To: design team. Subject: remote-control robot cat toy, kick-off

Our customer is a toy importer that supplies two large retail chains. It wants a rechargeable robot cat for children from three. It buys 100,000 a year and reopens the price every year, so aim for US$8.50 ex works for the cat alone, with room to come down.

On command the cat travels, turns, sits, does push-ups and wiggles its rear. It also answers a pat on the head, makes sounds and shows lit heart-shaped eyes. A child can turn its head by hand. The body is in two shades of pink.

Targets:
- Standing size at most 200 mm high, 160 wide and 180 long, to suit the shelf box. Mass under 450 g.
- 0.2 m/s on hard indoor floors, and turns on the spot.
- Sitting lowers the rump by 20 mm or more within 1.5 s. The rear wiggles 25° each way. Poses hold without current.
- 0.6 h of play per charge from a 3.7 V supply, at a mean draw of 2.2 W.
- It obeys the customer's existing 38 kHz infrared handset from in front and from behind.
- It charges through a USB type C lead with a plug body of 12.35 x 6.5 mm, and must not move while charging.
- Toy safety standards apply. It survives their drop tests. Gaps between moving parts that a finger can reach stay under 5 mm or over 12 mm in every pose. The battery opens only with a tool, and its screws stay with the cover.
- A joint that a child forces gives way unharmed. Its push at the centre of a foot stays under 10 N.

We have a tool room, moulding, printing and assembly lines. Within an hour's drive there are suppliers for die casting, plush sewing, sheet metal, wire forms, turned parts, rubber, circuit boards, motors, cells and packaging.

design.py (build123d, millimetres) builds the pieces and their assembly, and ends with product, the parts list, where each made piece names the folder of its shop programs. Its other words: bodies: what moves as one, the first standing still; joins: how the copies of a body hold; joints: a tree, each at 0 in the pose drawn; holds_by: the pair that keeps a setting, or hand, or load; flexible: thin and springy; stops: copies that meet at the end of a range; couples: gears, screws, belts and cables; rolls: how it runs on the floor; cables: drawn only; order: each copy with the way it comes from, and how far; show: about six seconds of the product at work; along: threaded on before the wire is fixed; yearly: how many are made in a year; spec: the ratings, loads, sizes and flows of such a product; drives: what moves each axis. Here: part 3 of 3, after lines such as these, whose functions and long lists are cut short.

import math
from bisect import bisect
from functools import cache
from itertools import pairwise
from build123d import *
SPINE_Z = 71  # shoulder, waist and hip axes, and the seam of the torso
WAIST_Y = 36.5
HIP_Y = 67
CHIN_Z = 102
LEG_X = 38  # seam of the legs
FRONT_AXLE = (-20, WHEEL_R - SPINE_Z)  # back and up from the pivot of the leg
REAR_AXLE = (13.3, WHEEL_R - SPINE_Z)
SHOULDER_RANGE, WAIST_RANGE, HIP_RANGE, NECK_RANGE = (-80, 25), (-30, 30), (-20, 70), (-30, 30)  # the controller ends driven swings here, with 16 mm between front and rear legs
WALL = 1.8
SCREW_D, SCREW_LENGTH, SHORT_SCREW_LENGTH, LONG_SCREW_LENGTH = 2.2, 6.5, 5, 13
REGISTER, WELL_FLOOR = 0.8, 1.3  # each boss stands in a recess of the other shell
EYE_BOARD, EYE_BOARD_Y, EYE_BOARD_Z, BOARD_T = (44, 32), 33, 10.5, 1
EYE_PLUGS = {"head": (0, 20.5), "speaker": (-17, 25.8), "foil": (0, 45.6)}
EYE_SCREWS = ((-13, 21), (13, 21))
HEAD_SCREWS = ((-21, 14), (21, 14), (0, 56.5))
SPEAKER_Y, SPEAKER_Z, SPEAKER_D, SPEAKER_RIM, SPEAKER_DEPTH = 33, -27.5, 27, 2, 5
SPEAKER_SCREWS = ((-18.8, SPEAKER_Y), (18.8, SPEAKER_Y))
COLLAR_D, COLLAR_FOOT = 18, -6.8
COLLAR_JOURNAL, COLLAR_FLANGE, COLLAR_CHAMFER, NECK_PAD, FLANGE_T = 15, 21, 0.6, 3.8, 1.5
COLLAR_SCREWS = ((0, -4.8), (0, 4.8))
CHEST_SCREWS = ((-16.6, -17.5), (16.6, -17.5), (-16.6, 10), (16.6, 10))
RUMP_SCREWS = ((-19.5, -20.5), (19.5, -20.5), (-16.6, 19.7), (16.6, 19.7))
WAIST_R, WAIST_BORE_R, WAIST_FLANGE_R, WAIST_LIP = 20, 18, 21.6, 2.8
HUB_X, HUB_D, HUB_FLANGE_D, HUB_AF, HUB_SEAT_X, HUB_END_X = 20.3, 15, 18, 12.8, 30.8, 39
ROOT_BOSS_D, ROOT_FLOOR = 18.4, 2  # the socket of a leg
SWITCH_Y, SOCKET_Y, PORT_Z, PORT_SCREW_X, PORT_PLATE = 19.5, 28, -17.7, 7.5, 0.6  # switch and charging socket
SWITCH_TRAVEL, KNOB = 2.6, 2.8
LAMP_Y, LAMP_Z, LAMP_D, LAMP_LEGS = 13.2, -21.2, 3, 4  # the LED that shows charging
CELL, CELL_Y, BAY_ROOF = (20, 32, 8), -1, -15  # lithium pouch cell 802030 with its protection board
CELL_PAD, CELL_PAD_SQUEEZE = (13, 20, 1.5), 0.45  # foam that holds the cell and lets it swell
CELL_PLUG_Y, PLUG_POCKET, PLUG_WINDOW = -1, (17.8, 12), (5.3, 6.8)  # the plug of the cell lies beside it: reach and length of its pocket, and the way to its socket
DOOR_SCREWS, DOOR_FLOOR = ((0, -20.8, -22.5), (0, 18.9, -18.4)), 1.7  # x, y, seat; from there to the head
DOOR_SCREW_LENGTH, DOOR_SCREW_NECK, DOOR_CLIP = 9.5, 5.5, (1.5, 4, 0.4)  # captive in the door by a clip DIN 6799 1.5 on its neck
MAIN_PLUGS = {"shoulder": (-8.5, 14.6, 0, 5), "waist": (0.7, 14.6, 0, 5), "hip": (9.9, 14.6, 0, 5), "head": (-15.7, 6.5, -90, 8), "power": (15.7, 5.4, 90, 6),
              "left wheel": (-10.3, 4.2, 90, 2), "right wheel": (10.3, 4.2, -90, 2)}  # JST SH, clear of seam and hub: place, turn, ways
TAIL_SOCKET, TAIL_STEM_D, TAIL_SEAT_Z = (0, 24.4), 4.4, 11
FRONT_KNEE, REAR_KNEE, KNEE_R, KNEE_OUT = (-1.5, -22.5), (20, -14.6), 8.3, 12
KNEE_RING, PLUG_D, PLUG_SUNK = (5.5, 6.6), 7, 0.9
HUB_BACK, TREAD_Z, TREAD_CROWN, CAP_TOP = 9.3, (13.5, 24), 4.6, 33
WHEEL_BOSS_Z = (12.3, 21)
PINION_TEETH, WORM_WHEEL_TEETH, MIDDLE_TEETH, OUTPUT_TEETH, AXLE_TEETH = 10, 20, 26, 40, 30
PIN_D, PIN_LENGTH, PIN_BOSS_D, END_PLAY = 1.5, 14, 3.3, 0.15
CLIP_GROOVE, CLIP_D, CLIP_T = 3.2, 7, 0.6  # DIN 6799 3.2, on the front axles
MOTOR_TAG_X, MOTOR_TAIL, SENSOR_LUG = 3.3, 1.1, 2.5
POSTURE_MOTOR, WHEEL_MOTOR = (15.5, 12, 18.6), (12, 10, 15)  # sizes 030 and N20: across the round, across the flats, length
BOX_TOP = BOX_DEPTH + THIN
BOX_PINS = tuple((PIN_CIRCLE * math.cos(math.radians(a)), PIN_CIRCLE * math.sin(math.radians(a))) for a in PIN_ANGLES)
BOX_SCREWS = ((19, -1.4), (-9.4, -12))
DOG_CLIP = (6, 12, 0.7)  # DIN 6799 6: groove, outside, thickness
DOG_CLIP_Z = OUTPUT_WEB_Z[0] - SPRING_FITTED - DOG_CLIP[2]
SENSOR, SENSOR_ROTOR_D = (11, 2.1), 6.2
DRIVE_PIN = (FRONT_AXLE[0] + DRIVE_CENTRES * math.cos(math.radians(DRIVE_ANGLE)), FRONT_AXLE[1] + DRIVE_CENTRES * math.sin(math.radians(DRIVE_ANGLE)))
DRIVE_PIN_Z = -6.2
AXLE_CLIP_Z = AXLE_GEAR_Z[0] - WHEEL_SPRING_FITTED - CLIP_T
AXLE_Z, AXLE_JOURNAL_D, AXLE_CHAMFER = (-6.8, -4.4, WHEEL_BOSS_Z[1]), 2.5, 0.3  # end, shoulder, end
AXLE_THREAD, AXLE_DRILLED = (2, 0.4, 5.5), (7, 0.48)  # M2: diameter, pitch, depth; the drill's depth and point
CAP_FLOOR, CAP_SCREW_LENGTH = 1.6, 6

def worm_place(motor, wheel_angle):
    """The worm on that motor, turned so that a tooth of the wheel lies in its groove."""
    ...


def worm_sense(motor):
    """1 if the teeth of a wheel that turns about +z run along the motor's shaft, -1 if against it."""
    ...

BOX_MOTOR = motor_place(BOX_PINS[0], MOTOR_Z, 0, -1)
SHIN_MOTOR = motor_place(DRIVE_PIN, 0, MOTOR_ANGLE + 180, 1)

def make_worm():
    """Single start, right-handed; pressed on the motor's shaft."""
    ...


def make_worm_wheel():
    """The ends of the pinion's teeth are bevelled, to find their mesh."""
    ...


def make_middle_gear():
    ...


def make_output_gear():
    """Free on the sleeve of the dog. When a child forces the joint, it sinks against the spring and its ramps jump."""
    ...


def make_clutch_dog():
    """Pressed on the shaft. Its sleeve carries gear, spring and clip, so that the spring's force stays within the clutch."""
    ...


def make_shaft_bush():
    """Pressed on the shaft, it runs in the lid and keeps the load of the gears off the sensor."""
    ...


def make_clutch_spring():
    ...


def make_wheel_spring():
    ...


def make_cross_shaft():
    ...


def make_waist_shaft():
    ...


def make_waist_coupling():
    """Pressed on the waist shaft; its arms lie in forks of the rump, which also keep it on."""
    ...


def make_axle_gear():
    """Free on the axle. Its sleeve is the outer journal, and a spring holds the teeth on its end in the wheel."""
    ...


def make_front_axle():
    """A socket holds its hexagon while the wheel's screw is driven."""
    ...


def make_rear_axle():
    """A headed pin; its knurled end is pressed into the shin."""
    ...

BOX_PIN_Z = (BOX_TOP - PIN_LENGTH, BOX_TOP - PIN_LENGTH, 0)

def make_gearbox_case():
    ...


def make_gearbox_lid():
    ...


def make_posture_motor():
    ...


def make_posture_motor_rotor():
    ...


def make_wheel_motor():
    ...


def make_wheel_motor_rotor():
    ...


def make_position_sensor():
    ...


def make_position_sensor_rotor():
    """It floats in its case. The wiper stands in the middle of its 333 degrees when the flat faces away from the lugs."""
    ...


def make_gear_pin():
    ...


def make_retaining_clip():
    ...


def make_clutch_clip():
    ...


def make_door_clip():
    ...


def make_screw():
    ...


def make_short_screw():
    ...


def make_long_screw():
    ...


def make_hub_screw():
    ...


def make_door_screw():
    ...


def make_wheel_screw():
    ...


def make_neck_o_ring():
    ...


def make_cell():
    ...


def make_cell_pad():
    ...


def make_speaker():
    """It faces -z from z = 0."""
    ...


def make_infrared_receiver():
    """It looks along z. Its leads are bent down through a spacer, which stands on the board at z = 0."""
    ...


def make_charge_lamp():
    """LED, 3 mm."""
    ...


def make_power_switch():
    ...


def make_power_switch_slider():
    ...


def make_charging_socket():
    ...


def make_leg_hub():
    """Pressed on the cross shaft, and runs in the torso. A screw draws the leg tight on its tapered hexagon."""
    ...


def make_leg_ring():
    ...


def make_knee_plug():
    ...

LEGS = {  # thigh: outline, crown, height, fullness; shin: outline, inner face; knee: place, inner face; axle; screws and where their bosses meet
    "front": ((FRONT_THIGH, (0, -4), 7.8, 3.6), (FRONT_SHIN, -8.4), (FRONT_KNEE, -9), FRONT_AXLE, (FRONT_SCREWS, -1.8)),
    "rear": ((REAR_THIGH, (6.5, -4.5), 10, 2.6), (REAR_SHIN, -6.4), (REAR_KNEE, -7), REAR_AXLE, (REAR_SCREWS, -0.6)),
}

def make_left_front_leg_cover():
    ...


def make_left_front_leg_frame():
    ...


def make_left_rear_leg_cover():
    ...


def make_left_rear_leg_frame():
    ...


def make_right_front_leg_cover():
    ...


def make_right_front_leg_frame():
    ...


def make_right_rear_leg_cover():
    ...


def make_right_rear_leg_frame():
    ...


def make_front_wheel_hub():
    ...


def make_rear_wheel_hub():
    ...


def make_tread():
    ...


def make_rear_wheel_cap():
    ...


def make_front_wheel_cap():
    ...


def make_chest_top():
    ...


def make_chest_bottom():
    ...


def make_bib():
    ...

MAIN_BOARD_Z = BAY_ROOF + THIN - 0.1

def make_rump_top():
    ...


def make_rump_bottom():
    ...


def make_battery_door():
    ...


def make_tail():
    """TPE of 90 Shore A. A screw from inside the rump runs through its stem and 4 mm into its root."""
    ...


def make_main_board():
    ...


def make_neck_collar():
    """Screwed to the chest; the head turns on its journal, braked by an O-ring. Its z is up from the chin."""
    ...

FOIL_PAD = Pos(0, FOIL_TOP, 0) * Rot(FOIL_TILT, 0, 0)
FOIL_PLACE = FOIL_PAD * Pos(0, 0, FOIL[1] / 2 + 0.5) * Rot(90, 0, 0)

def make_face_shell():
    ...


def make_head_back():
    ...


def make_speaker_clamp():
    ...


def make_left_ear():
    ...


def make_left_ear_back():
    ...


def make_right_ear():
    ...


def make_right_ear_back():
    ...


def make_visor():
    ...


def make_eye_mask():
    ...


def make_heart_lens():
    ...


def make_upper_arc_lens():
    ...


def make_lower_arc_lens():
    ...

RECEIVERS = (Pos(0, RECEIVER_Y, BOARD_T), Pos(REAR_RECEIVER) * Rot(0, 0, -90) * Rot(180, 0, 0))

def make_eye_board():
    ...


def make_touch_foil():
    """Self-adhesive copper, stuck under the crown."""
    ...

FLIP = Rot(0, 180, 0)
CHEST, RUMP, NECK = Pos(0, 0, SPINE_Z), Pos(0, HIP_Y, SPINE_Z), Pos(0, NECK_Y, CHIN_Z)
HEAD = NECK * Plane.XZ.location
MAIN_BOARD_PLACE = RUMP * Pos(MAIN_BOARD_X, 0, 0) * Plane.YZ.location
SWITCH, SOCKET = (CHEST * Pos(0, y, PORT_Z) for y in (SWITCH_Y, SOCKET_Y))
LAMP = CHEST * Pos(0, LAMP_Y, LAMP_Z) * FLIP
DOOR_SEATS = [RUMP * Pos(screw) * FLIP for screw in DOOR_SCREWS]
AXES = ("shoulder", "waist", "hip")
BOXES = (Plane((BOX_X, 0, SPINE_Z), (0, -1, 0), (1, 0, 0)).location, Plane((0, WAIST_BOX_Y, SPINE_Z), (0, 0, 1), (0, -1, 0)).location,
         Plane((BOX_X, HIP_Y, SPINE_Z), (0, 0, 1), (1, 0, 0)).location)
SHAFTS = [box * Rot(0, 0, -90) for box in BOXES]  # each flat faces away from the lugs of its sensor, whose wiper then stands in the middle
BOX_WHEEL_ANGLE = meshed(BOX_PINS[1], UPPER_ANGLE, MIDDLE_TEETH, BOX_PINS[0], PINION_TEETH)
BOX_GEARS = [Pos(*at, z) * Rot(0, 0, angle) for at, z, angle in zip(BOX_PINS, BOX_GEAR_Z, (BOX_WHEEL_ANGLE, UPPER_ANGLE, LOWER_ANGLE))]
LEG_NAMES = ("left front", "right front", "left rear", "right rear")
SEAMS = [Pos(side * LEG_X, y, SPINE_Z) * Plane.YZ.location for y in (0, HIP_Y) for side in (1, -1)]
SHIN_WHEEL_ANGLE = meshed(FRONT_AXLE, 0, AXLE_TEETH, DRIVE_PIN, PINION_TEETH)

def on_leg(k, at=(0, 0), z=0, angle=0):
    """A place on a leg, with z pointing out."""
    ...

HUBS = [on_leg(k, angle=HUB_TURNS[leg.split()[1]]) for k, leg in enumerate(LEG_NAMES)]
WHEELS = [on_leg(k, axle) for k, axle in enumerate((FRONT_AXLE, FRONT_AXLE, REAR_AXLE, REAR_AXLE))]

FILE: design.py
MOTORS = [*(box * BOX_MOTOR.location for box in BOXES), *(seam * SHIN_MOTOR.location for seam in SEAMS[:2])]
WORMS = [*(box * worm_place(BOX_MOTOR, BOX_WHEEL_ANGLE) for box in BOXES), *(seam * worm_place(SHIN_MOTOR, SHIN_WHEEL_ANGLE) for seam in SEAMS[:2])]
WORM_WHEELS = [*(box * BOX_GEARS[0] for box in BOXES), *(on_leg(k, DRIVE_PIN, 0, SHIN_WHEEL_ANGLE) for k in (0, 1))]
PINS = [*(box * Pos(*at, z) for box in BOXES for at, z in zip(BOX_PINS, BOX_PIN_Z)), *(on_leg(k, DRIVE_PIN, DRIVE_PIN_Z) for k in (0, 1))]
SUNK = REGISTER + WELL_FLOOR
SCREWS = [  # what each one closes, and its place
    *((f"{axis} gearbox", box * Pos(*at, BOX_TOP)) for axis, box in zip(AXES, BOXES) for at in BOX_SCREWS),
    *((f"{leg} leg", on_leg(k, at, top - SUNK) * FLIP) for k, leg in enumerate(LEG_NAMES) for places, top in [LEGS[leg.split()[1]][4]] for at in places),
    *((name, frame * Pos(*at, z) * FLIP) for name, frame, places, z in (
        ("chest", CHEST, CHEST_SCREWS, -SUNK), ("collar", NECK, COLLAR_SCREWS, COLLAR_FOOT - FLANGE_T), ("rump", RUMP, RUMP_SCREWS, -SUNK),
        ("head", HEAD, HEAD_SCREWS, -SUNK)) for at in places),
    *(("speaker", HEAD * Pos(*at, SPEAKER_Z + SPEAKER_DEPTH + WALL)) for at in SPEAKER_SCREWS)]

if __name__ == "__main__":
    gearbox_case, gearbox_lid, posture_motor, posture_motor_rotor = make_gearbox_case(), make_gearbox_lid(), make_posture_motor(), make_posture_motor_rotor()
    worm, worm_wheel, middle_gear, output_gear, gear_pin = make_worm(), make_worm_wheel(), make_middle_gear(), make_output_gear(), make_gear_pin()
    clutch_dog, clutch_spring, clutch_clip, shaft_bush, retaining_clip = make_clutch_dog(), make_clutch_spring(), make_clutch_clip(), make_shaft_bush(), make_retaining_clip()
    cross_shaft, position_sensor, position_sensor_rotor = make_cross_shaft(), make_position_sensor(), make_position_sensor_rotor()
    leg_hub, leg_ring, knee_plug, tread, wheel_spring = make_leg_hub(), make_leg_ring(), make_knee_plug(), make_tread(), make_wheel_spring()
    wheel_motor, wheel_motor_rotor, axle_gear, front_axle, rear_axle = make_wheel_motor(), make_wheel_motor_rotor(), make_axle_gear(), make_front_axle(), make_rear_axle()
    front_wheel_hub, rear_wheel_hub, front_wheel_cap, rear_wheel_cap = make_front_wheel_hub(), make_rear_wheel_hub(), make_front_wheel_cap(), make_rear_wheel_cap()
    screw, short_screw, long_screw, wheel_screw = make_screw(), make_short_screw(), make_long_screw(), make_wheel_screw()
    hub_screw, door_screw, door_clip, infrared_receiver = make_hub_screw(), make_door_screw(), make_door_clip(), make_infrared_receiver()
    assembly = Compound(children=[
        CHEST * make_chest_bottom(),  # Chest bottom-1
        CHEST * make_chest_top(),  # Chest top-1
        CHEST * make_bib(),  # Bib-1
        SWITCH * make_power_switch(),  # Power switch-1
        SWITCH * Pos(SWITCH_TRAVEL / 2, 0, 0) * make_power_switch_slider(),  # Power switch slider-1
        SOCKET * make_charging_socket(),  # Charging socket-1
        LAMP * make_charge_lamp(),  # Charge lamp-1
        RUMP * make_rump_bottom(),  # Rump bottom-1
        RUMP * make_rump_top(),  # Rump top-1
        RUMP * make_tail(),  # Tail-1
        RUMP * make_battery_door(),  # Battery door-1
        RUMP * Pos(0, CELL_Y, BAY_ROOF - CELL[2] / 2) * make_cell(),  # Cell-1
        RUMP * Pos(0, CELL_Y, BAY_ROOF - CELL[2] - CELL_PAD[2] / 2) * make_cell_pad(),  # Cell pad-1
        MAIN_BOARD_PLACE * make_main_board(),  # Main board-1
        NECK * make_neck_collar(),  # Neck collar-1
        NECK * Pos(0, 0, NECK_PAD / 2) * make_neck_o_ring(),  # Neck O-ring-1
        HEAD * make_face_shell(),  # Face shell-1
        HEAD * make_head_back(),  # Head back-1
        HEAD * make_left_ear(),  # Left ear-1
        HEAD * make_right_ear(),  # Right ear-1
        HEAD * make_left_ear_back(),  # Left ear back-1
        HEAD * make_right_ear_back(),  # Right ear back-1
        HEAD * make_visor(),  # Visor-1
        HEAD * make_eye_mask(),  # Eye mask-1
        HEAD * make_heart_lens(),  # Heart lens-1
        HEAD * make_upper_arc_lens(),  # Upper arc lens-1
        HEAD * make_lower_arc_lens(),  # Lower arc lens-1
        HEAD * Pos(0, 0, EYE_BOARD_Z) * make_eye_board(),  # Eye board-1
        *[HEAD * Pos(0, 0, EYE_BOARD_Z) * place * infrared_receiver for place in RECEIVERS],  # Infrared receiver
        HEAD * FOIL_PLACE * make_touch_foil(),  # Touch foil-1
        HEAD * Pos(0, SPEAKER_Y, SPEAKER_Z) * make_speaker(),  # Speaker-1
        HEAD * Pos(0, SPEAKER_Y, SPEAKER_Z + SPEAKER_DEPTH) * make_speaker_clamp(),  # Speaker clamp-1
        *[box * gearbox_case for box in BOXES],  # Gearbox case
        *[box * gearbox_lid for box in BOXES],  # Gearbox lid
        *[place * posture_motor for place in MOTORS[:3]],  # Posture motor
        *[place * posture_motor_rotor for place in MOTORS[:3]],  # Posture motor rotor
        *[place * wheel_motor for place in MOTORS[3:]],  # Wheel motor
        *[place * wheel_motor_rotor for place in MOTORS[3:]],  # Wheel motor rotor
        *[place * worm for place in WORMS],  # Worm

        *[place * worm_wheel for place in WORM_WHEELS],  # Worm wheel
        *[box * place * middle_gear for box in BOXES for place in BOX_GEARS[1:]],  # Middle gear
        *[place * gear_pin for place in PINS],  # Gear pin
        *[shaft * output_gear for shaft in SHAFTS],  # Output gear
        *[shaft * clutch_dog for shaft in SHAFTS],  # Clutch dog
        *[shaft * Pos(0, 0, DOG_CLIP_Z + DOG_CLIP[2]) * clutch_spring for shaft in SHAFTS],  # Clutch spring
        *[shaft * Pos(0, 0, DOG_CLIP_Z) * clutch_clip for shaft in SHAFTS],  # Clutch clip
        *[shaft * shaft_bush for shaft in SHAFTS],  # Shaft bush
        *[shaft * cross_shaft for shaft in SHAFTS[::2]],  # Cross shaft
        SHAFTS[1] * make_waist_shaft(),  # Waist shaft-1
        SHAFTS[1] * make_waist_coupling(),  # Waist coupling-1
        *[box * Pos(0, 0, BOX_TOP) * position_sensor for box in BOXES],  # Position sensor
        *[shaft * Pos(0, 0, BOX_TOP) * position_sensor_rotor for shaft in SHAFTS],  # Position sensor rotor
        *[place * leg_hub for place in HUBS],  # Leg hub
        *[place * leg_ring for place in HUBS],  # Leg ring
        SEAMS[0] * make_left_front_leg_frame(),  # Left front leg frame-1
        SEAMS[0] * make_left_front_leg_cover(),  # Left front leg cover-1
        SEAMS[1] * make_right_front_leg_frame(),  # Right front leg frame-1
        SEAMS[1] * make_right_front_leg_cover(),  # Right front leg cover-1
        SEAMS[2] * make_left_rear_leg_frame(),  # Left rear leg frame-1
        SEAMS[2] * make_left_rear_leg_cover(),  # Left rear leg cover-1
        SEAMS[3] * make_right_rear_leg_frame(),  # Right rear leg frame-1
        SEAMS[3] * make_right_rear_leg_cover(),  # Right rear leg cover-1
        *[on_leg(k, knee, KNEE_OUT - PLUG_SUNK) * knee_plug for k, knee in enumerate((FRONT_KNEE, FRONT_KNEE, REAR_KNEE, REAR_KNEE))],  # Knee plug
        *[wheel * front_axle for wheel in WHEELS[:2]],  # Front axle
        *[wheel * Pos(0, 0, AXLE_CLIP_Z) * retaining_clip for wheel in WHEELS[:2]],  # Retaining clip
        *[wheel * Pos(0, 0, AXLE_CLIP_Z + CLIP_T) * wheel_spring for wheel in WHEELS[:2]],  # Wheel spring
        *[wheel * axle_gear for wheel in WHEELS[:2]],  # Axle gear
        *[wheel * front_wheel_hub for wheel in WHEELS[:2]],  # Front wheel hub
        *[wheel * tread for wheel in WHEELS[:2]],  # Front tread
        *[wheel * front_wheel_cap for wheel in WHEELS[:2]],  # Front wheel cap
        *[wheel * Pos(0, 0, WHEEL_BOSS_Z[1] + CAP_FLOOR) * wheel_screw for wheel in WHEELS[:2]],  # Wheel screw
        *[wheel * Pos(0, 0, WHEEL_BOSS_Z[1] + END_PLAY) * rear_axle for wheel in WHEELS[2:]],  # Rear axle
        *[wheel * rear_wheel_hub for wheel in WHEELS[2:]],  # Rear wheel hub
        *[wheel * tread for wheel in WHEELS[2:]],  # Rear tread
        *[wheel * rear_wheel_cap for wheel in WHEELS[2:]],  # Rear wheel cap
        *[place * screw for _, place in SCREWS],  # Screw
        *[port * Pos(x, 0, PORT_PLATE) * short_screw for port in (SWITCH, SOCKET) for x in (-PORT_SCREW_X, PORT_SCREW_X)],  # Short screw
        *[place * FLIP * long_screw for place in (*(HEAD * Pos(*at, EYE_BOARD_Z) for at in EYE_SCREWS), RUMP * Pos(*TAIL_SOCKET, TAIL_SEAT_Z - FLANGE_T))],  # Long screw
        *[on_leg(k, z=HUB_END_X - LEG_X + ROOT_FLOOR) * hub_screw for k in range(4)],  # Hub screw
        *[seat * Pos(0, 0, DOOR_FLOOR) * door_screw for seat in DOOR_SEATS],  # Door screw
        *[seat * Pos(0, 0, 0.05) * door_clip for seat in DOOR_SEATS],  # Door clip
    ])


# ======== The product ========

PALE, PINK, WHITE = "#f9cdec plastic", "#f5489a plastic", "white plastic"
UP, DOWN, AHEAD, BEHIND = [0, 0, 1], [0, 0, -1], [0, -1, 0], [0, 1, 0]


def spot(place, *point):
    return [round(c, 3) for c in (place * Pos(*point or (0, 0, 0))).position]


def way(place, *direction):
    return [round(c, 4) for c in (place * Pos(*direction or (0, 0, 1))).position - place.position]


def made(material, finish, *names):
    return {name: {"folder": name.lower().replace(" ", "_"), "material": material, "finish": finish} for name in names}


def unit(names, bought, finish, material, *grams):
    return {name: {"bought": bought, "finish": finish, "material": material, "grams": weight} for name, weight in zip(names, grams)}


def copies(number, *names):
    return [f"{name}-{number}" for name in names]


def screws(*groups):
    return [f"Screw-{k}" for k, (group, _) in enumerate(SCREWS, 1) if group in groups]


def put(names, direction=None, travel=40):
    return {"put": [names] if isinstance(names, str) else names} | ({"from": direction, "travel": travel} if direction else {})


def group(name, *steps):
    return {"group": name, "steps": list(steps)}


def hinge(name, on, place, moves=None, **more):
    return {"name": name, "type": "hinge", "on": on, "moves": moves or name, "at": spot(place), "axis": way(place)} | more


def couple(follows, drive, ratio, *between):
    return {"follows": follows, "drive": drive, "ratio": ratio, "between": list(between)}


LENSES = ("Heart lens", "Upper arc lens", "Lower arc lens")
EARS, EAR_BACKS = ("Left ear", "Right ear"), ("Left ear back", "Right ear back")
SHAFT_NAMES = ("Cross shaft-1", "Waist shaft-1", "Cross shaft-2")
BOX_BODIES = ("chest", "chest", "rump")
DRIVE_NAMES = (*AXES, "left wheel", "right wheel")
MOTOR_NAMES = [*(copies(n, "Posture motor", "Posture motor rotor") for n in (1, 2, 3)), *(copies(n, "Wheel motor", "Wheel motor rotor") for n in (1, 2))]


def shaft_copies(k):
    return [SHAFT_NAMES[k], *copies(k + 1, "Output gear", "Clutch dog", "Clutch spring", "Clutch clip", "Shaft bush", "Position sensor rotor")]


def gearbox_copies(k):
    return [*copies(k + 1, "Gearbox case", "Gearbox lid", "Posture motor", "Position sensor"), *(f"Gear pin-{3 * k + i}" for i in (1, 2, 3)), *screws(f"{AXES[k]} gearbox")]


def leg_halves(k):
    return [f"{LEG_NAMES[k].capitalize()} leg {half}-1" for half in ("frame", "cover")]


def leg_copies(k):
    fixed = [f"Wheel motor-{k + 1}", f"Gear pin-{10 + k}"] if k < 2 else [f"Rear axle-{k - 1}"]
    return [*leg_halves(k), *copies(k + 1, "Leg hub", "Leg ring", "Hub screw", "Knee plug"), *screws(f"{LEG_NAMES[k]} leg"), *fixed]


def motor_steps(k):
    return group(f"{DRIVE_NAMES[k]} motor", put(MOTOR_NAMES[k]), put(f"Worm-{k + 1}", way(MOTORS[k]), 10))


def gearbox_steps(k):
    axis, n, up, down, aside = AXES[k], k + 1, way(BOXES[k]), way(BOXES[k], 0, 0, -1), way(SHAFTS[k], -1, 0, 0)
    return [group(f"{axis} shaft", put(f"Clutch dog-{n}"), put(SHAFT_NAMES[k], up, 35),
                  *(put(name, down, 30) for name in copies(n, "Output gear", "Clutch spring")), put(f"Clutch clip-{n}", aside, 12)),
            motor_steps(k),
            group(f"{axis} gearbox", put(f"Gearbox case-{n}"), put([f"Gear pin-{3 * k + i}" for i in (1, 2, 3)], up, 25), put(f"@{axis} shaft", up),
                  put(f"Middle gear-{2 * n}", up), put(f"@{axis} motor", up), put(f"Worm wheel-{n}", up), put(f"Middle gear-{2 * n - 1}", up),
                  put(f"Shaft bush-{n}", up, 30), put(f"Gearbox lid-{n}", up), put(screws(f"{axis} gearbox"), up, 12),
                  put(copies(n, "Position sensor", "Position sensor rotor"), up, 30))]


def leg_steps(k):
    leg, (frame, cover), out, inward = LEG_NAMES[k], leg_halves(k), way(WHEELS[k]), way(WHEELS[k], 0, 0, -1)
    n, end = k % 2 + 1, leg.split()[1].capitalize()
    root = [put(f"Leg hub-{k + 1}"), put(f"Leg ring-{k + 1}", out, 15), put(frame, out, 15), put(f"Hub screw-{k + 1}", out, 12)]
    wheel = [put(f"{end} wheel hub-{n}", out, 20), put(f"{end} tread-{n}", out, 15)]
    closing = [put(screws(f"{leg} leg"), inward, 16), put(f"Knee plug-{k + 1}", out, 5)]
    if k >= 2:
        return [group(f"{leg} leg", *root, put(cover, out, 25), *closing, *wheel, put(f"Rear axle-{n}", out, 25), put(f"Rear wheel cap-{n}", out, 10))]
    # The wheel is screwed to its axle while the hexagon can be held. That shuts the spring in, so the cover then goes on without load.
    return [motor_steps(3 + k),
            group(f"{leg} axle", put(f"Front axle-{n}"), put(f"Retaining clip-{n}", way(WHEELS[k], -1, 0, 0), 10), put(f"Wheel spring-{n}", out, 25),
                  put(f"Axle gear-{n}", out, 25), put(cover, out, 25), *wheel, put(f"Front wheel cap-{n}", out, 10), put(f"Wheel screw-{n}", out, 20)),
            group(f"{leg} leg", *root, put(f"Gear pin-{9 + n}", out, 15), put(f"@{DRIVE_NAMES[3 + k]} motor", out, 20), put(f"Worm wheel-{3 + n}", out, 15),
                  put(f"@{leg} axle", out, 25), *closing)]


def motor_tags(k):
    _, flats, length = POSTURE_MOTOR if k < 3 else WHEEL_MOTOR
    return [spot(MOTORS[k], x, 0.15 - flats / 3, -length - MOTOR_TAIL) for x in (-MOTOR_TAG_X, MOTOR_TAG_X)]


def sensor_tags(k):
    return [spot(BOXES[k], x, -SENSOR[0] / 2 - SENSOR_LUG, BOX_TOP + SENSOR[1] / 2) for x in (-SENSOR_LUG, SENSOR_LUG, 0)]


def contacts(plug, *pins):
    """Where the cores enter a plug on the main board."""
    x, y, turn, count = MAIN_PLUGS[plug]
    return [spot(MAIN_BOARD_PLACE * Pos(x, y) * Rot(0, 0, turn), pin - (count + 1) / 2, 0, BOARD_T + 4.4) for pin in pins]


def eye_contacts(plug, count):
    """The same on the back of the eye board: JST ZH."""
    x, y = EYE_PLUGS[plug]
    return [spot(HEAD, x + 1.5 * (pin - (count - 1) / 2), y, EYE_BOARD_Z - 4.3) for pin in range(count)]


CORE_COLOURS = ("red", "black", "yellow", "green", "blue", "white", "orange", "grey")
LEADS = {  # diameter of a core; where the cores start; where they end; a bend of single cores
    "left wheel": (0.6, motor_tags(3), contacts("left wheel", 2, 1), {0: (37, -0.4, 45), 1: (37.4, 2.4, 42.1)},
        ((41.4, 2.1, 49.4), (42.7, 1.4, 57.5), (42.6, 0.4, 63.5), (40.7, 0.1, 66.1), (35.1, 0, 66.8), (28, 0, 66.7), (22.1, -0.7, 66.4), (18.4, -1.5, 65.3),
         (11.5, -7.6, 55.2), (10, -3.2, 51.2), (9.9, 5.2, 50.3), (9.6, 13.5, 54), (9.4, 17.6, 56.1), (6.8, 29, 58.2), (6.8, 34.5, 58.2), (11.7, 41.7, 58.5),
         (14.5, 45.2, 61.4), (15.8, 49.2, 62.5), (18.5, 53.9, 67.9), (18.1, 56, 72.7))),
    "right wheel": (0.6, motor_tags(4), contacts("right wheel", 2, 1), {0: (-41.9, 0.2, 45.9), 1: (-41.7, 2.6, 42.7)},
        ((-42.4, 2, 48.7), (-42.9, 1.1, 57.4), (-42.7, 0.4, 63.6), (-40.7, 0.3, 66), (-34.9, 0.1, 67.1), (-28.2, 0.1, 67.1), (-21.8, -0.3, 65.9),
         (-18.6, -1.5, 64.4), (-14.1, -9.7, 55.1), (-11.4, -8.4, 48.9), (-5.4, 4.7, 47.7), (-5.4, 12.2, 53.8), (-5.7, 20.5, 57.4), (-4.8, 25.1, 57.7),
         (0, 34.5, 58.2), (5.1, 39.8, 59.4), (10.9, 42.7, 59), (14.4, 45.5, 58.4), (15.9, 49.7, 58.3), (17.7, 58, 59.4), (19.9, 68.6, 61.1), (18.8, 75.8, 67.9),
         (17.7, 77, 72.5))),
    "shoulder motor": (0.6, motor_tags(0), contacts("shoulder", 2, 1), {1: (4.2, 14.5, 58.5)},
        ((3.6, 15.1, 57.4), (1.2, 23.4, 58), (4.4, 34.5, 57.7), (6.5, 38.5, 63.4), (13.9, 40.5, 67), (15.3, 47.2, 66.5), (14, 52, 65.1),
         (17.9, 58, 66.8), (20, 55.9, 75), (20.6, 54.9, 82.2), (18.6, 56.2, 84.9))),
    "waist motor": (0.6, motor_tags(1), contacts("waist", 2, 1), {0: (-10.7, 21.3, 55.5)},
        ((-5.7, 25.2, 55.5), (-3.5, 29.1, 56.6), (-1.2, 33.9, 57.3), (1.8, 39.4, 60), (9.3, 42.9, 65.2), (13, 43.5, 68.7), (15.1, 47.9, 70),
         (15.5, 54, 67.9), (15.7, 61.5, 67.5), (16.5, 62.5, 76), (20.4, 63.7, 81.7), (19.6, 64.9, 84))),
    "hip motor": (0.6, motor_tags(2), contacts("hip", 2, 1), {0: (6.5, 54.7, 58)},
        ((11.9, 59.3, 59.4), (16.3, 59.9, 62.9), (19.1, 62.1, 68.7), (19.7, 65.5, 74.7), (19, 69.1, 79.2), (17.9, 71.8, 82.2))),
    "shoulder sensor": (0.55, sensor_tags(0), contacts("shoulder", 3, 5, 4), {0: (9.6, 3, 77.9), 1: (9.8, 0.2, 77.9), 2: (9.9, 1.4, 77.7)},
        ((11.5, 4.9, 73.5), (11.7, 5.8, 72), (8.2, 12.2, 59.3), (6.9, 14.7, 58.1), (5, 27.9, 58.2), (6.5, 36.3, 58.8), (9.1, 40.2, 63.5), (13.6, 43.2, 63.6),
         (14.9, 47.5, 63.6), (15.5, 55.2, 61.1), (17.7, 61.4, 63.3), (16.8, 60.5, 73.3), (20, 59.7, 80.5), (19.3, 60.1, 82.8))),
    "waist sensor": (0.55, sensor_tags(1), contacts("waist", 3, 5, 4), {1: (9.1, 12.6, 70.1), 2: (9.3, 12.8, 68.8)},
        ((11.9, 11.1, 62.5), (12.5, 15.3, 56.3), (9.1, 28.1, 56.9), (6.8, 34.2, 55.5), (14.6, 42.3, 62.5), (14.5, 45.6, 65.9), (14.5, 48.9, 68.1),
         (17, 56, 71.1), (17, 63.1, 75.5), (18.3, 69.2, 77.4), (20.3, 69.8, 82.1), (18.9, 69.2, 84.5))),
    "hip sensor": (0.55, sensor_tags(2), contacts("hip", 3, 5, 4), {1: (9, 79.1, 73.7), 2: (8, 77.4, 73.1)},
        ((9.3, 85.5, 70), (10, 76.3, 62.7), (9.5, 70.3, 63.5), (9, 62.3, 63.6), (8.4, 56.2, 62.2), (15.3, 55.9, 56.2), (17.5, 61.4, 60.9), (18.9, 66.3, 65.6),
         (19.4, 72.5, 73.4), (19, 74.2, 76.5), (17.9, 76.2, 81))),
    "switch": (0.6, [spot(SWITCH, x, 0, 4) for x in (0, 3)], contacts("power", 3, 4), {},
        ((1.6, 27.7, 58.5), (2.1, 29.6, 58.3), (3.2, 33.7, 58.3), (6, 39.5, 60.1), (12.6, 42.9, 61.3), (14.6, 45.4, 62.5), (15.3, 49.6, 63.8),
         (16.8, 55.4, 61.1), (18.8, 62.2, 59.8), (19.6, 72.1, 60.5), (17.7, 81.8, 62.1), (20.6, 82.7, 67.6), (20.2, 82.7, 73.1), (18.5, 82.4, 74.9))),
    "socket": (0.6, [spot(SOCKET, x, 0, 2.2) for x in (-2, 2)], contacts("power", 1, 2), {},
        ((3.4, 35.4, 56.5), (7.4, 39.6, 57.2), (11, 42, 57.3), (14.4, 45.1, 56.6), (15.3, 50.2, 56.4), (19.1, 58.3, 58.2), (19.5, 72, 58.2), (15.3, 80, 57.7),
         (15.4, 81.6, 62.9), (19.2, 81.7, 66.7), (20.3, 81.8, 70.5), (18.4, 82.3, 73.2))),
    "lamp": (0.6, [spot(LAMP, x, 0, -LAMP_LEGS) for x in (-1.25, 1.25)], contacts("power", 5, 6), {},
        ((-0.2, 16, 56.5), (-0.8, 19.3, 58.1), (-1.5, 26.1, 58.3), (0.8, 34, 57.3), (5.6, 39.5, 57.6), (10.5, 41.2, 60.1), (14.8, 45.9, 59.3),
         (15.1, 49.7, 59.9), (19.2, 57.9, 59.7), (19.9, 72.9, 61.4), (19.3, 77.6, 71.6), (17.2, 81.5, 76.6))),
    "cell": (0.9, [spot(RUMP, CELL[0] / 2, CELL_PLUG_Y + y, BAY_ROOF - 6) for y in (5, 3)],  # red is plus, on pin 2 of J1; black on pin 1
             [spot(MAIN_BOARD_PLACE, CELL_PLUG_Y + y, MAIN_BOARD_Z, BOARD_T + 2.4) for y in (1, -1)], {},
        ((12.6, 65.2, 47.6), (15.9, 61.9, 50), (16, 63.7, 55.7))),
    "head": (0.5, eye_contacts("head", 8), contacts("head", *range(1, 9)), {},
        ((-1, -8.9, 112), (-2, -7.2, 104.6), (1.4, -8, 94.5), (5.9, -9, 91.8), (11.9, -10.5, 89.8), (16.3, -2, 88.4), (16.2, 5.2, 85.5), (15.2, 4.8, 76.9),
         (13.2, 4.6, 69.8), (10.9, 9.5, 61), (8.5, 16, 57.3), (6.2, 23.9, 56.9), (7.1, 38, 58.4), (8.5, 39.1, 59.7), (10.6, 40.2, 62.3), (13.5, 41.8, 68.9),
         (14.9, 44.8, 73), (16.6, 49.4, 75))),
    "speaker": (0.6, [spot(HEAD, x, SPEAKER_Y - 9.3, SPEAKER_Z + SPEAKER_RIM + 1.3) for x in (-2.5, 2.5)], eye_contacts("speaker", 2), {},
        ((-4.4, 10.8, 125.5), (-9.7, 1.3, 125.7), (-15.2, -9.9, 127.2))),
    "foil": (0.8, [(5.5, -12.5, 165.3)], eye_contacts("foil", 2)[1:], {},
        ((4.6, -12.7, 161.5), (3.3, -12.9, 156.3), (1.7, -13.4, 150.8))),
}


def carrier(x, y, z):
    """The body that a lead lies in at this point."""
    return "head" if z > CHIN_Z + NECK_PAD else "rump" if y > WAIST_Y + WAIST_LIP + WALL else "front legs" if abs(x) > HUB_X else "chest"


def headings(points):
    steps = [Vector(b) - Vector(a) for a, b in pairwise(points)]
    return [run.normalized() for run in (steps[0], *(a.normalized() * b.length + b.normalized() * a.length for a, b in pairwise(steps)), steps[-1])]


def cores(diameter, tags, ends, bends, route):
    """The cores of one lead, side by side round its way."""
    count = len(tags)
    side, r = (Vector(tags[0]) - Vector(tags[-1]), diameter / 2 / math.sin(math.pi / count)) if count > 1 else (Vector(1, 0, 0), 0)
    lines = [[Vector(tag), *([Vector(bends[k])] if k in bends else [])] for k, tag in enumerate(tags)]
    for at, run in zip(route, headings(route)):
        side = (side - run * side.dot(run)).normalized()
        for k, line in enumerate(lines):
            line.append(Vector(at) + side.rotate(Axis((0, 0, 0), run), 360 * k / count) * r)
    lines = [[*line, Vector(end)] for line, end in zip(lines, ends)]
    return [{"d": diameter, "finish": f"{colour} rubber",
             "through": [[carrier(*at), [round(c, 2) for c in at], [round(c, 3) for c in run]] for at, run in zip(line, headings(line))]} for colour, line in zip(CORE_COLOURS, lines)]


def sitting(swing):
    """The rear legs swung back by this angle, and the chest tipped up so that their wheels stay on the floor."""
    sink = Vector(REAR_AXLE).rotate(Axis.Z, swing).Y - REAR_AXLE[1]
    pitch = round(math.degrees(math.asin(sink / HIP_Y)), 1)
    return {"shoulder": pitch, "hip": swing + pitch}


def wiggling(roll):
    """The rump rolled by this angle, standing on its lower wheel."""
    rise = -Vector(LEG_X + TREAD_Z[1], -SPINE_Z).rotate(Axis.Z, -abs(roll)).Y - SPINE_Z
    return {"waist": roll, "shoulder": round(-math.degrees(rise / (HIP_Y + REAR_AXLE[0])), 1)}


product = {
    "name": "Remote-control robot cat toy",
    "yearly": 100000,
    "pieces": {
        **made("ABS", PALE, "Chest bottom", "Chest top", "Rump bottom", "Rump top", "Battery door", "Face shell", "Head back", "Speaker clamp",
               *(name[:-2] for k in range(4) for name in leg_halves(k)), "Front wheel hub", "Rear wheel hub", "Front wheel cap", "Rear wheel cap"),
        **made("ABS", PINK, "Bib", "Neck collar", *EARS, *EAR_BACKS, "Leg ring", "Knee plug"),
        **made("TPE", PINK, "Tail", "Front tread"),
        **made("PVC", PINK, "Rear tread"),
        **made("PC", "black clear plastic", "Visor"),
        **made("PC", "#f59a3c plastic", "Heart lens"),
        **made("PC", "#4f7dff plastic", "Upper arc lens", "Lower arc lens"),
        **made("ABS", "black plastic", "Eye mask"),
        **made("ABS", WHITE, "Gearbox case", "Gearbox lid"),
        **made("acetal (POM)", WHITE, "Worm", "Worm wheel", "Middle gear", "Output gear", "Clutch dog", "Shaft bush", "Axle gear", "Waist coupling", "Leg hub"),
        **made("free-cutting steel 11SMnPb30", "zinc steel", "Cross shaft", "Waist shaft"),
        **made("cold-heading steel C10C", "zinc steel", "Rear axle"),
        **made("spring steel", "steel", "Clutch spring", "Wheel spring"),
        **made("copper", "copper", "Touch foil"),
        **made("FR4", "green plastic", "Main board"),
        **made("FR4", "black plastic", "Eye board"),
        "Front axle": made("free-cutting steel 11SMnPb30", "zinc steel", "Front axle")["Front axle"]
        | {"threads": [{"male": False, "d": AXLE_THREAD[0], "pitch": AXLE_THREAD[1], "from": [0, 0, AXLE_Z[2]], "to": [0, 0, AXLE_Z[2] - AXLE_THREAD[2]]}]},
        **unit(("Posture motor", "Posture motor rotor"), "brushed DC motor 030, 3.7 V 0.6 W, 9000 rpm, knurled 1.5 mm shaft, with suppression capacitor", "steel", "steel", 10.6, 0.35),
        **unit(("Wheel motor", "Wheel motor rotor"), "brushed DC motor N20, 3.7 V 0.4 W, 9000 rpm, knurled 1.5 mm shaft, with suppression capacitor", "steel", "steel", 4.7, 0.3),
        **unit(("Position sensor", "Position sensor rotor"), "hollow-shaft potentiometer 10k, 11 mm, 4 mm hexagon with one flat", "black plastic", "PA6", 0.3, 0.1),
        **unit(("Power switch", "Power switch slider"), "panel slide switch SPDT 0.5 A", "black plastic", "PA6", 0.6, 0.1),
        **unit(("Charging socket",), "USB type C panel socket, 2 leads, 5 V, with 5k1 resistors", "steel", "steel", 0.9),
        **unit(("Cell",), "lithium polymer battery 802030, 3.7 V 0.4 Ah, 5 C, with plug and a protection board with thermistor", "aluminium", "aluminium", 9),
        **unit(("Cell pad",), "self-adhesive foam pad 13 x 20 x 1.5", "black rubber", "foam", 0.05),
        **unit(("Speaker",), "speaker 27 mm, 8 ohm 0.5 W", "black plastic", "steel", 5),
        **unit(("Infrared receiver",), "infrared receiver TSOP38238, 38 kHz, with formed leads on a spacer", "black plastic", "PA6", 0.4),
        "Door screw": unit(("Door screw",), "captive pan head tapping screw 2.2 x 9.5, neck 1.5 x 5.5", "zinc steel", "steel", 0.3)["Door screw"]
        | {"threads": [{"male": True, "d": SCREW_D, "pitch": -1, "from": [0, 0, -DOOR_SCREW_NECK], "to": [0, 0, -DOOR_SCREW_LENGTH]}]},
        "Charge lamp": {"bought": "LED 3", "finish": "red plastic"},
        "Gear pin": {"bought": "ISO2338 1.5x14"},
        "Retaining clip": {"bought": "DIN6799 3.2", "flexible": True},
        "Clutch clip": {"bought": "DIN6799 6", "flexible": True},
        "Door clip": {"bought": "DIN6799 1.5", "flexible": True},
        "Neck O-ring": {"bought": "ORING 12.5x1.5"},
        "Screw": {"bought": "TAPPING 2.2x6.5"},
        "Short screw": {"bought": "TAPPING 2.2x5"},
        "Long screw": {"bought": "TAPPING 2.2x13"},
        "Hub screw": {"bought": "TAPPING 2.6x8"},
        "Wheel screw": {"bought": "ISO7045 M2x6"},  # with a locking patch on its thread
    },
    "bodies": {
        "front legs": [*shaft_copies(0), *leg_copies(0), *leg_copies(1)],
        "chest": [*copies(1, "Chest bottom", "Chest top", "Bib", "Neck collar", "Neck O-ring", "Power switch", "Charging socket", "Charge lamp"), *(f"Short screw-{n}" for n in (1, 2, 3, 4)),
                  *screws("chest", "collar"), *gearbox_copies(0), *gearbox_copies(1)],
        "head": [*copies(1, "Face shell", "Head back", *EARS, *EAR_BACKS, "Visor", "Eye mask", *LENSES, "Eye board", "Touch foil", "Speaker", "Speaker clamp"),
                 *screws("head", "speaker"), *(name for n in (1, 2) for name in copies(n, "Long screw", "Infrared receiver"))],
        "rump": [*copies(1, "Rump bottom", "Rump top", "Tail", "Battery door", "Cell", "Cell pad", "Main board", "Waist coupling"), *shaft_copies(1), *gearbox_copies(2),
                 *screws("rump"), "Long screw-3", *(name for n in (1, 2) for name in copies(n, "Door screw", "Door clip"))],
        "rear legs": [*shaft_copies(2), *leg_copies(2), *leg_copies(3)],
        **{DRIVE_NAMES[2 + n]: copies(n, "Front axle", "Wheel spring", "Axle gear", "Front wheel hub", "Front tread", "Front wheel cap", "Wheel screw", "Retaining clip") for n in (1, 2)},
        **{f"{LEG_NAMES[1 + n]} wheel": copies(n, "Rear wheel hub", "Rear tread", "Rear wheel cap") for n in (1, 2)},
        **{f"{name} rotor": [MOTOR_NAMES[k][1], f"Worm-{k + 1}"] for k, name in enumerate(DRIVE_NAMES)},
        **{f"{name} worm wheel": [f"Worm wheel-{k + 1}"] for k, name in enumerate(DRIVE_NAMES)},
        **{f"{axis} {gear} gear": [f"Middle gear-{2 * k + i}"] for k, axis in enumerate(AXES) for i, gear in ((1, "upper"), (2, "lower"))},
        "switch slider": ["Power switch slider-1"],
    },
    "joins": [
        *([f"Worm-{k + 1}", MOTOR_NAMES[k][1], "press"] for k in range(5)),
        # The gear pins are a light push fit that only holds them until the lid is on; then floors, or a rib of the torso, shut them in
        *([f"Gear pin-{k + 1}", f"Gearbox case-{k // 3 + 1}", "press"] for k in range(9)),
        *([f"Gear pin-{10 + k}", leg_halves(k)[0], "press"] for k in (0, 1)),
        *([name, shaft, "press"] for k, shaft in enumerate(SHAFT_NAMES) for name in copies(k + 1, "Clutch dog", "Shaft bush")),
        *([f"Leg hub-{k + 1}", f"Cross shaft-{k // 2 + 1}", "press"] for k in range(4)),
        *([*copies(n, "Clutch clip", "Clutch dog"), "snap"] for n in (1, 2, 3)),
        *([*copies(n, *pair), "snap"] for n in (1, 2) for pair in (("Retaining clip", "Front axle"), ("Door clip", "Door screw"))),
        *([f"Position sensor-{n}", f"Gearbox lid-{n}", "glue"] for n in (1, 2, 3)),  # with silicone, which gives
        *([f"Knee plug-{k + 1}", leg_halves(k)[1], "glue"] for k in range(4)),
        *([f"Rear axle-{n}", leg_halves(1 + n)[1], "press"] for n in (1, 2)),
        *([f"Rear wheel cap-{n}", f"Rear wheel hub-{n}", "glue"] for n in (1, 2)),
        ["Waist coupling-1", "Waist shaft-1", "press"], ["Bib-1", "Chest top-1", "glue"], ["Charge lamp-1", "Chest bottom-1", "glue"],
        *([name, "Face shell-1", "glue"] for name in copies(1, *EARS, "Touch foil")), *([name, "Head back-1", "glue"] for name in copies(1, *EAR_BACKS)),
        *([f"Infrared receiver-{n}", "Eye board-1", "solder"] for n in (1, 2)),
        ["Speaker-1", "Head back-1", "glue"], ["Cell pad-1", "Cell-1", "glue"],
        *([lens, "Eye mask-1", "glue"] for lens in copies(1, *LENSES)),
    ],
    "joints": [
        hinge("shoulder", "front legs", BOXES[0] * FLIP, "chest", range=list(SHOULDER_RANGE)),
        hinge("waist", "chest", BOXES[1], "rump", range=list(WAIST_RANGE)),
        hinge("hip", "rump", BOXES[2], "rear legs", range=list(HIP_RANGE)),
        hinge("neck", "chest", NECK, "head", range=list(NECK_RANGE), holds_by=["Neck O-ring-1", "Face shell-1"]),
        *(hinge(DRIVE_NAMES[3 + k], "front legs", SEAMS[k] * Pos(FRONT_AXLE)) for k in (0, 1)),
        *(hinge(f"{LEG_NAMES[k]} wheel", "rear legs", SEAMS[k] * Pos(REAR_AXLE)) for k in (2, 3)),
        *(hinge(f"{axis} {gear}", BOX_BODIES[k], BOXES[k] * place) for k, axis in enumerate(AXES) for gear, place in zip(("worm wheel", "upper gear", "lower gear"), BOX_GEARS)),
        *(hinge(f"{DRIVE_NAMES[3 + k]} worm wheel", "front legs", SEAMS[k] * Pos(DRIVE_PIN)) for k in (0, 1)),
        *(hinge(f"{name} rotor", on, place) for name, on, place in zip(DRIVE_NAMES, (*BOX_BODIES, "front legs", "front legs"), MOTORS)),
        {"name": "power", "type": "slide", "on": "chest", "moves": "switch slider", "at": spot(SWITCH), "axis": [1, 0, 0], "range": [-SWITCH_TRAVEL, 0],
         "holds_by": ["Power switch slider-1", "Power switch-1"]},
    ],
    "stops": [*({"joint": "neck", "at": angle, "between": ["Face shell-1", "Neck collar-1"]} for angle in NECK_RANGE),
              *({"joint": "power", "at": at, "between": ["Power switch slider-1", "Power switch-1"]} for at in (-SWITCH_TRAVEL, 0))],
    "couples": [
        *(link for k, axis in enumerate(AXES) for link in (
            couple(f"{axis} lower gear", axis, -OUTPUT_TEETH / PINION_TEETH, f"Middle gear-{2 * k + 2}", f"Output gear-{k + 1}"),
            couple(f"{axis} upper gear", f"{axis} lower gear", -MIDDLE_TEETH / PINION_TEETH, f"Middle gear-{2 * k + 1}", f"Middle gear-{2 * k + 2}"),
            couple(f"{axis} worm wheel", f"{axis} upper gear", -MIDDLE_TEETH / PINION_TEETH, f"Worm wheel-{k + 1}", f"Middle gear-{2 * k + 1}"))),
        *(couple(f"{DRIVE_NAMES[2 + n]} worm wheel", DRIVE_NAMES[2 + n], -AXLE_TEETH / PINION_TEETH, f"Worm wheel-{3 + n}", f"Axle gear-{n}") for n in (1, 2)),
        *(couple(f"{name} rotor", f"{name} worm wheel", -WORM_WHEEL_TEETH * worm_sense(BOX_MOTOR if k < 3 else SHIN_MOTOR), f"Worm-{k + 1}", f"Worm wheel-{k + 1}")
          for k, name in enumerate(DRIVE_NAMES)),
    ],
    # Speeds are those of free travel; at the rated torque a posture joint makes 60 degrees a second. Its peak is where the clutch slips.
    "drives": [*({"joint": axis, "by": MOTOR_NAMES[k], "rated": 0.2, "peak": 0.33, "speed": 90} for k, axis in enumerate(AXES)),
               *({"joint": DRIVE_NAMES[k], "by": MOTOR_NAMES[k], "rated": 0.015, "peak": 0.04, "speed": 780} for k in (3, 4))],
    "rolls": {"along": AHEAD, "wheels": [["left wheel", "Front tread-1"], ["right wheel", "Front tread-2"], ["left rear wheel", "Rear tread-1"], ["right rear wheel", "Rear tread-2"]]},
    # Rails. VBAT: the cell, 3.7 V 0.4 Ah with its own protection, on J1 (lead "cell"); an MCP73831 charges it at 280 mA from the 5 V socket on J2 ("socket"),
    # and lights the LED in the belly meanwhile ("lamp").
    # VSYS: 3.7 V 1.6 A, from VBAT through Q1, whose gate the slide switch on J2 pulls down ("switch"). The switch, or a plug in the socket, cuts every drive.
    # The controller runs the two wheels, or two posture joints, at one time; it stops a joint whose sensor stands still, and a wheel whose shunt shows a stall.
    # VCC: 2.8 V 20 mA, from a regulator on VSYS, for the controller, the potentiometers and the infrared receivers; the touch chip has 2.5 V of its own.
    # Drives, on DRV8837 bridges: shoulder U2 and J3, waist U3 and J4, hip U4 and J5 ("... motor", 0.65 A at stall), each with its potentiometer on the
    # same plug ("... sensor"); left wheel U5 and J6, right wheel U6 and J8 (0.43 A at stall), through the hollow leg hubs. There are no brakes: the worms hold.
    # Head: J7 ("head", 8 cores through the neck) feeds the eye board with its LEDs, receivers, amplifier ("speaker") and touch input ("foil").
    # The leads through the waist hang in bows, which pay out as it rolls: beside the main board, and the head's over the shoulder shaft.
    # All leads come with their plugs on, which pass the slots in neck and hubs. Only the contacts of the plugs are drawn
    "cables": [core for lead in LEADS.values() for core in cores(*lead)],
    "order": [
        *(step for k in range(3) for step in gearbox_steps(k)),
        *(step for k in range(4) for step in leg_steps(k)),
        group("front legs", put("@shoulder gearbox"), put("@left front leg", [1, 0, 0], 20), put("@right front leg", [-1, 0, 0], 20)),
        group("rear legs", put("@hip gearbox"), put("Main board-1", [1, 0, 0], 30), put("@left rear leg", [1, 0, 0], 20), put("@right rear leg", [-1, 0, 0], 20)),
        group("waist drive", put("@waist gearbox"), put("Waist coupling-1", BEHIND, 10)),
        group("head back", put("Head back-1"), put("Speaker-1", AHEAD), put("Speaker clamp-1", AHEAD), put(screws("speaker"), AHEAD), put(copies(1, *EAR_BACKS), BEHIND)),
        group("collar", put("Neck collar-1"), put("Neck O-ring-1", DOWN, 12)),
        group("eyes", put("Eye mask-1"), put(copies(1, *LENSES), BEHIND, 30)),
        group("eye board", put("Eye board-1"), put("Infrared receiver-1", AHEAD, 10), put("Infrared receiver-2", BEHIND, 10)),
        group("head", put("Face shell-1"), put(copies(1, *EARS), AHEAD), put("Touch foil-1", way(HEAD * FOIL_PAD, 0, -0.2, -1), 20), put("Visor-1", BEHIND), put("@eyes", BEHIND),
              put("@eye board", BEHIND), put(["Long screw-1", "Long screw-2"], BEHIND), put("@collar", BEHIND, 20), put("@head back", BEHIND, 30), put(screws("head"), BEHIND)),
        group("chest top", put("Chest top-1"), put("Bib-1", [0, -0.5, 1], 20), put("@head", UP, 20), put(screws("collar"), DOWN)),
        group("rump bottom", put("Rump bottom-1"), put("@rear legs", UP, 110)),
        group("rump top", put("Rump top-1"), put("Tail-1", UP, 20), put("Long screw-3", DOWN, 25)),
        group("door", put("Battery door-1"), put(["Door screw-1", "Door screw-2"], DOWN, 15), put(["Door clip-1", "Door clip-2"], UP, 15)),
        put("Chest bottom-1"), put("Charge lamp-1", UP), put(["Power switch-1", "Power switch slider-1"], UP), put("Charging socket-1", UP),
        put([f"Short screw-{n}" for n in (1, 2, 3, 4)], UP),
        put("@front legs", UP, 110), put("@waist drive", UP, 50), put("@chest top", UP), put(screws("chest"), DOWN),
        put("@rump bottom", DOWN, 60), put("@rump top", UP), put(screws("rump"), DOWN),  # between these, the leads are plugged in from above
        put("Cell-1", DOWN, 20), put("Cell pad-1", DOWN, 15), put("@door", DOWN, 20),  # the cell plugs in through its door
    ],
    "show": [
        {"light": True, "seconds": 0.3},
        {"move": {"roll": 150}, "seconds": 1},
        *({"move": sitting(swing), "seconds": 0.2, "steady": True} for swing in (9, 18, 27, 36, 45)),
        {"move": {"neck": 26}, "seconds": 0.4},
        {"move": {"neck": 0}, "seconds": 0.4},
        *({"move": sitting(swing), "seconds": 0.2, "steady": True} for swing in (36, 27, 18, 9, 0)),
        *({"move": wiggling(roll), "seconds": 0.14, "steady": True} for roll in (8, 16, 24, 16, 8, 0, -8, -16, -24, -16, -8, 0)),
        {"move": {"roll": 0}, "seconds": 1},
    ],
    "spec": {"size": [None, None, 180], "grams": 380, "volts": 3.7, "watts": 2.2, "run_hours": 0.6},
}
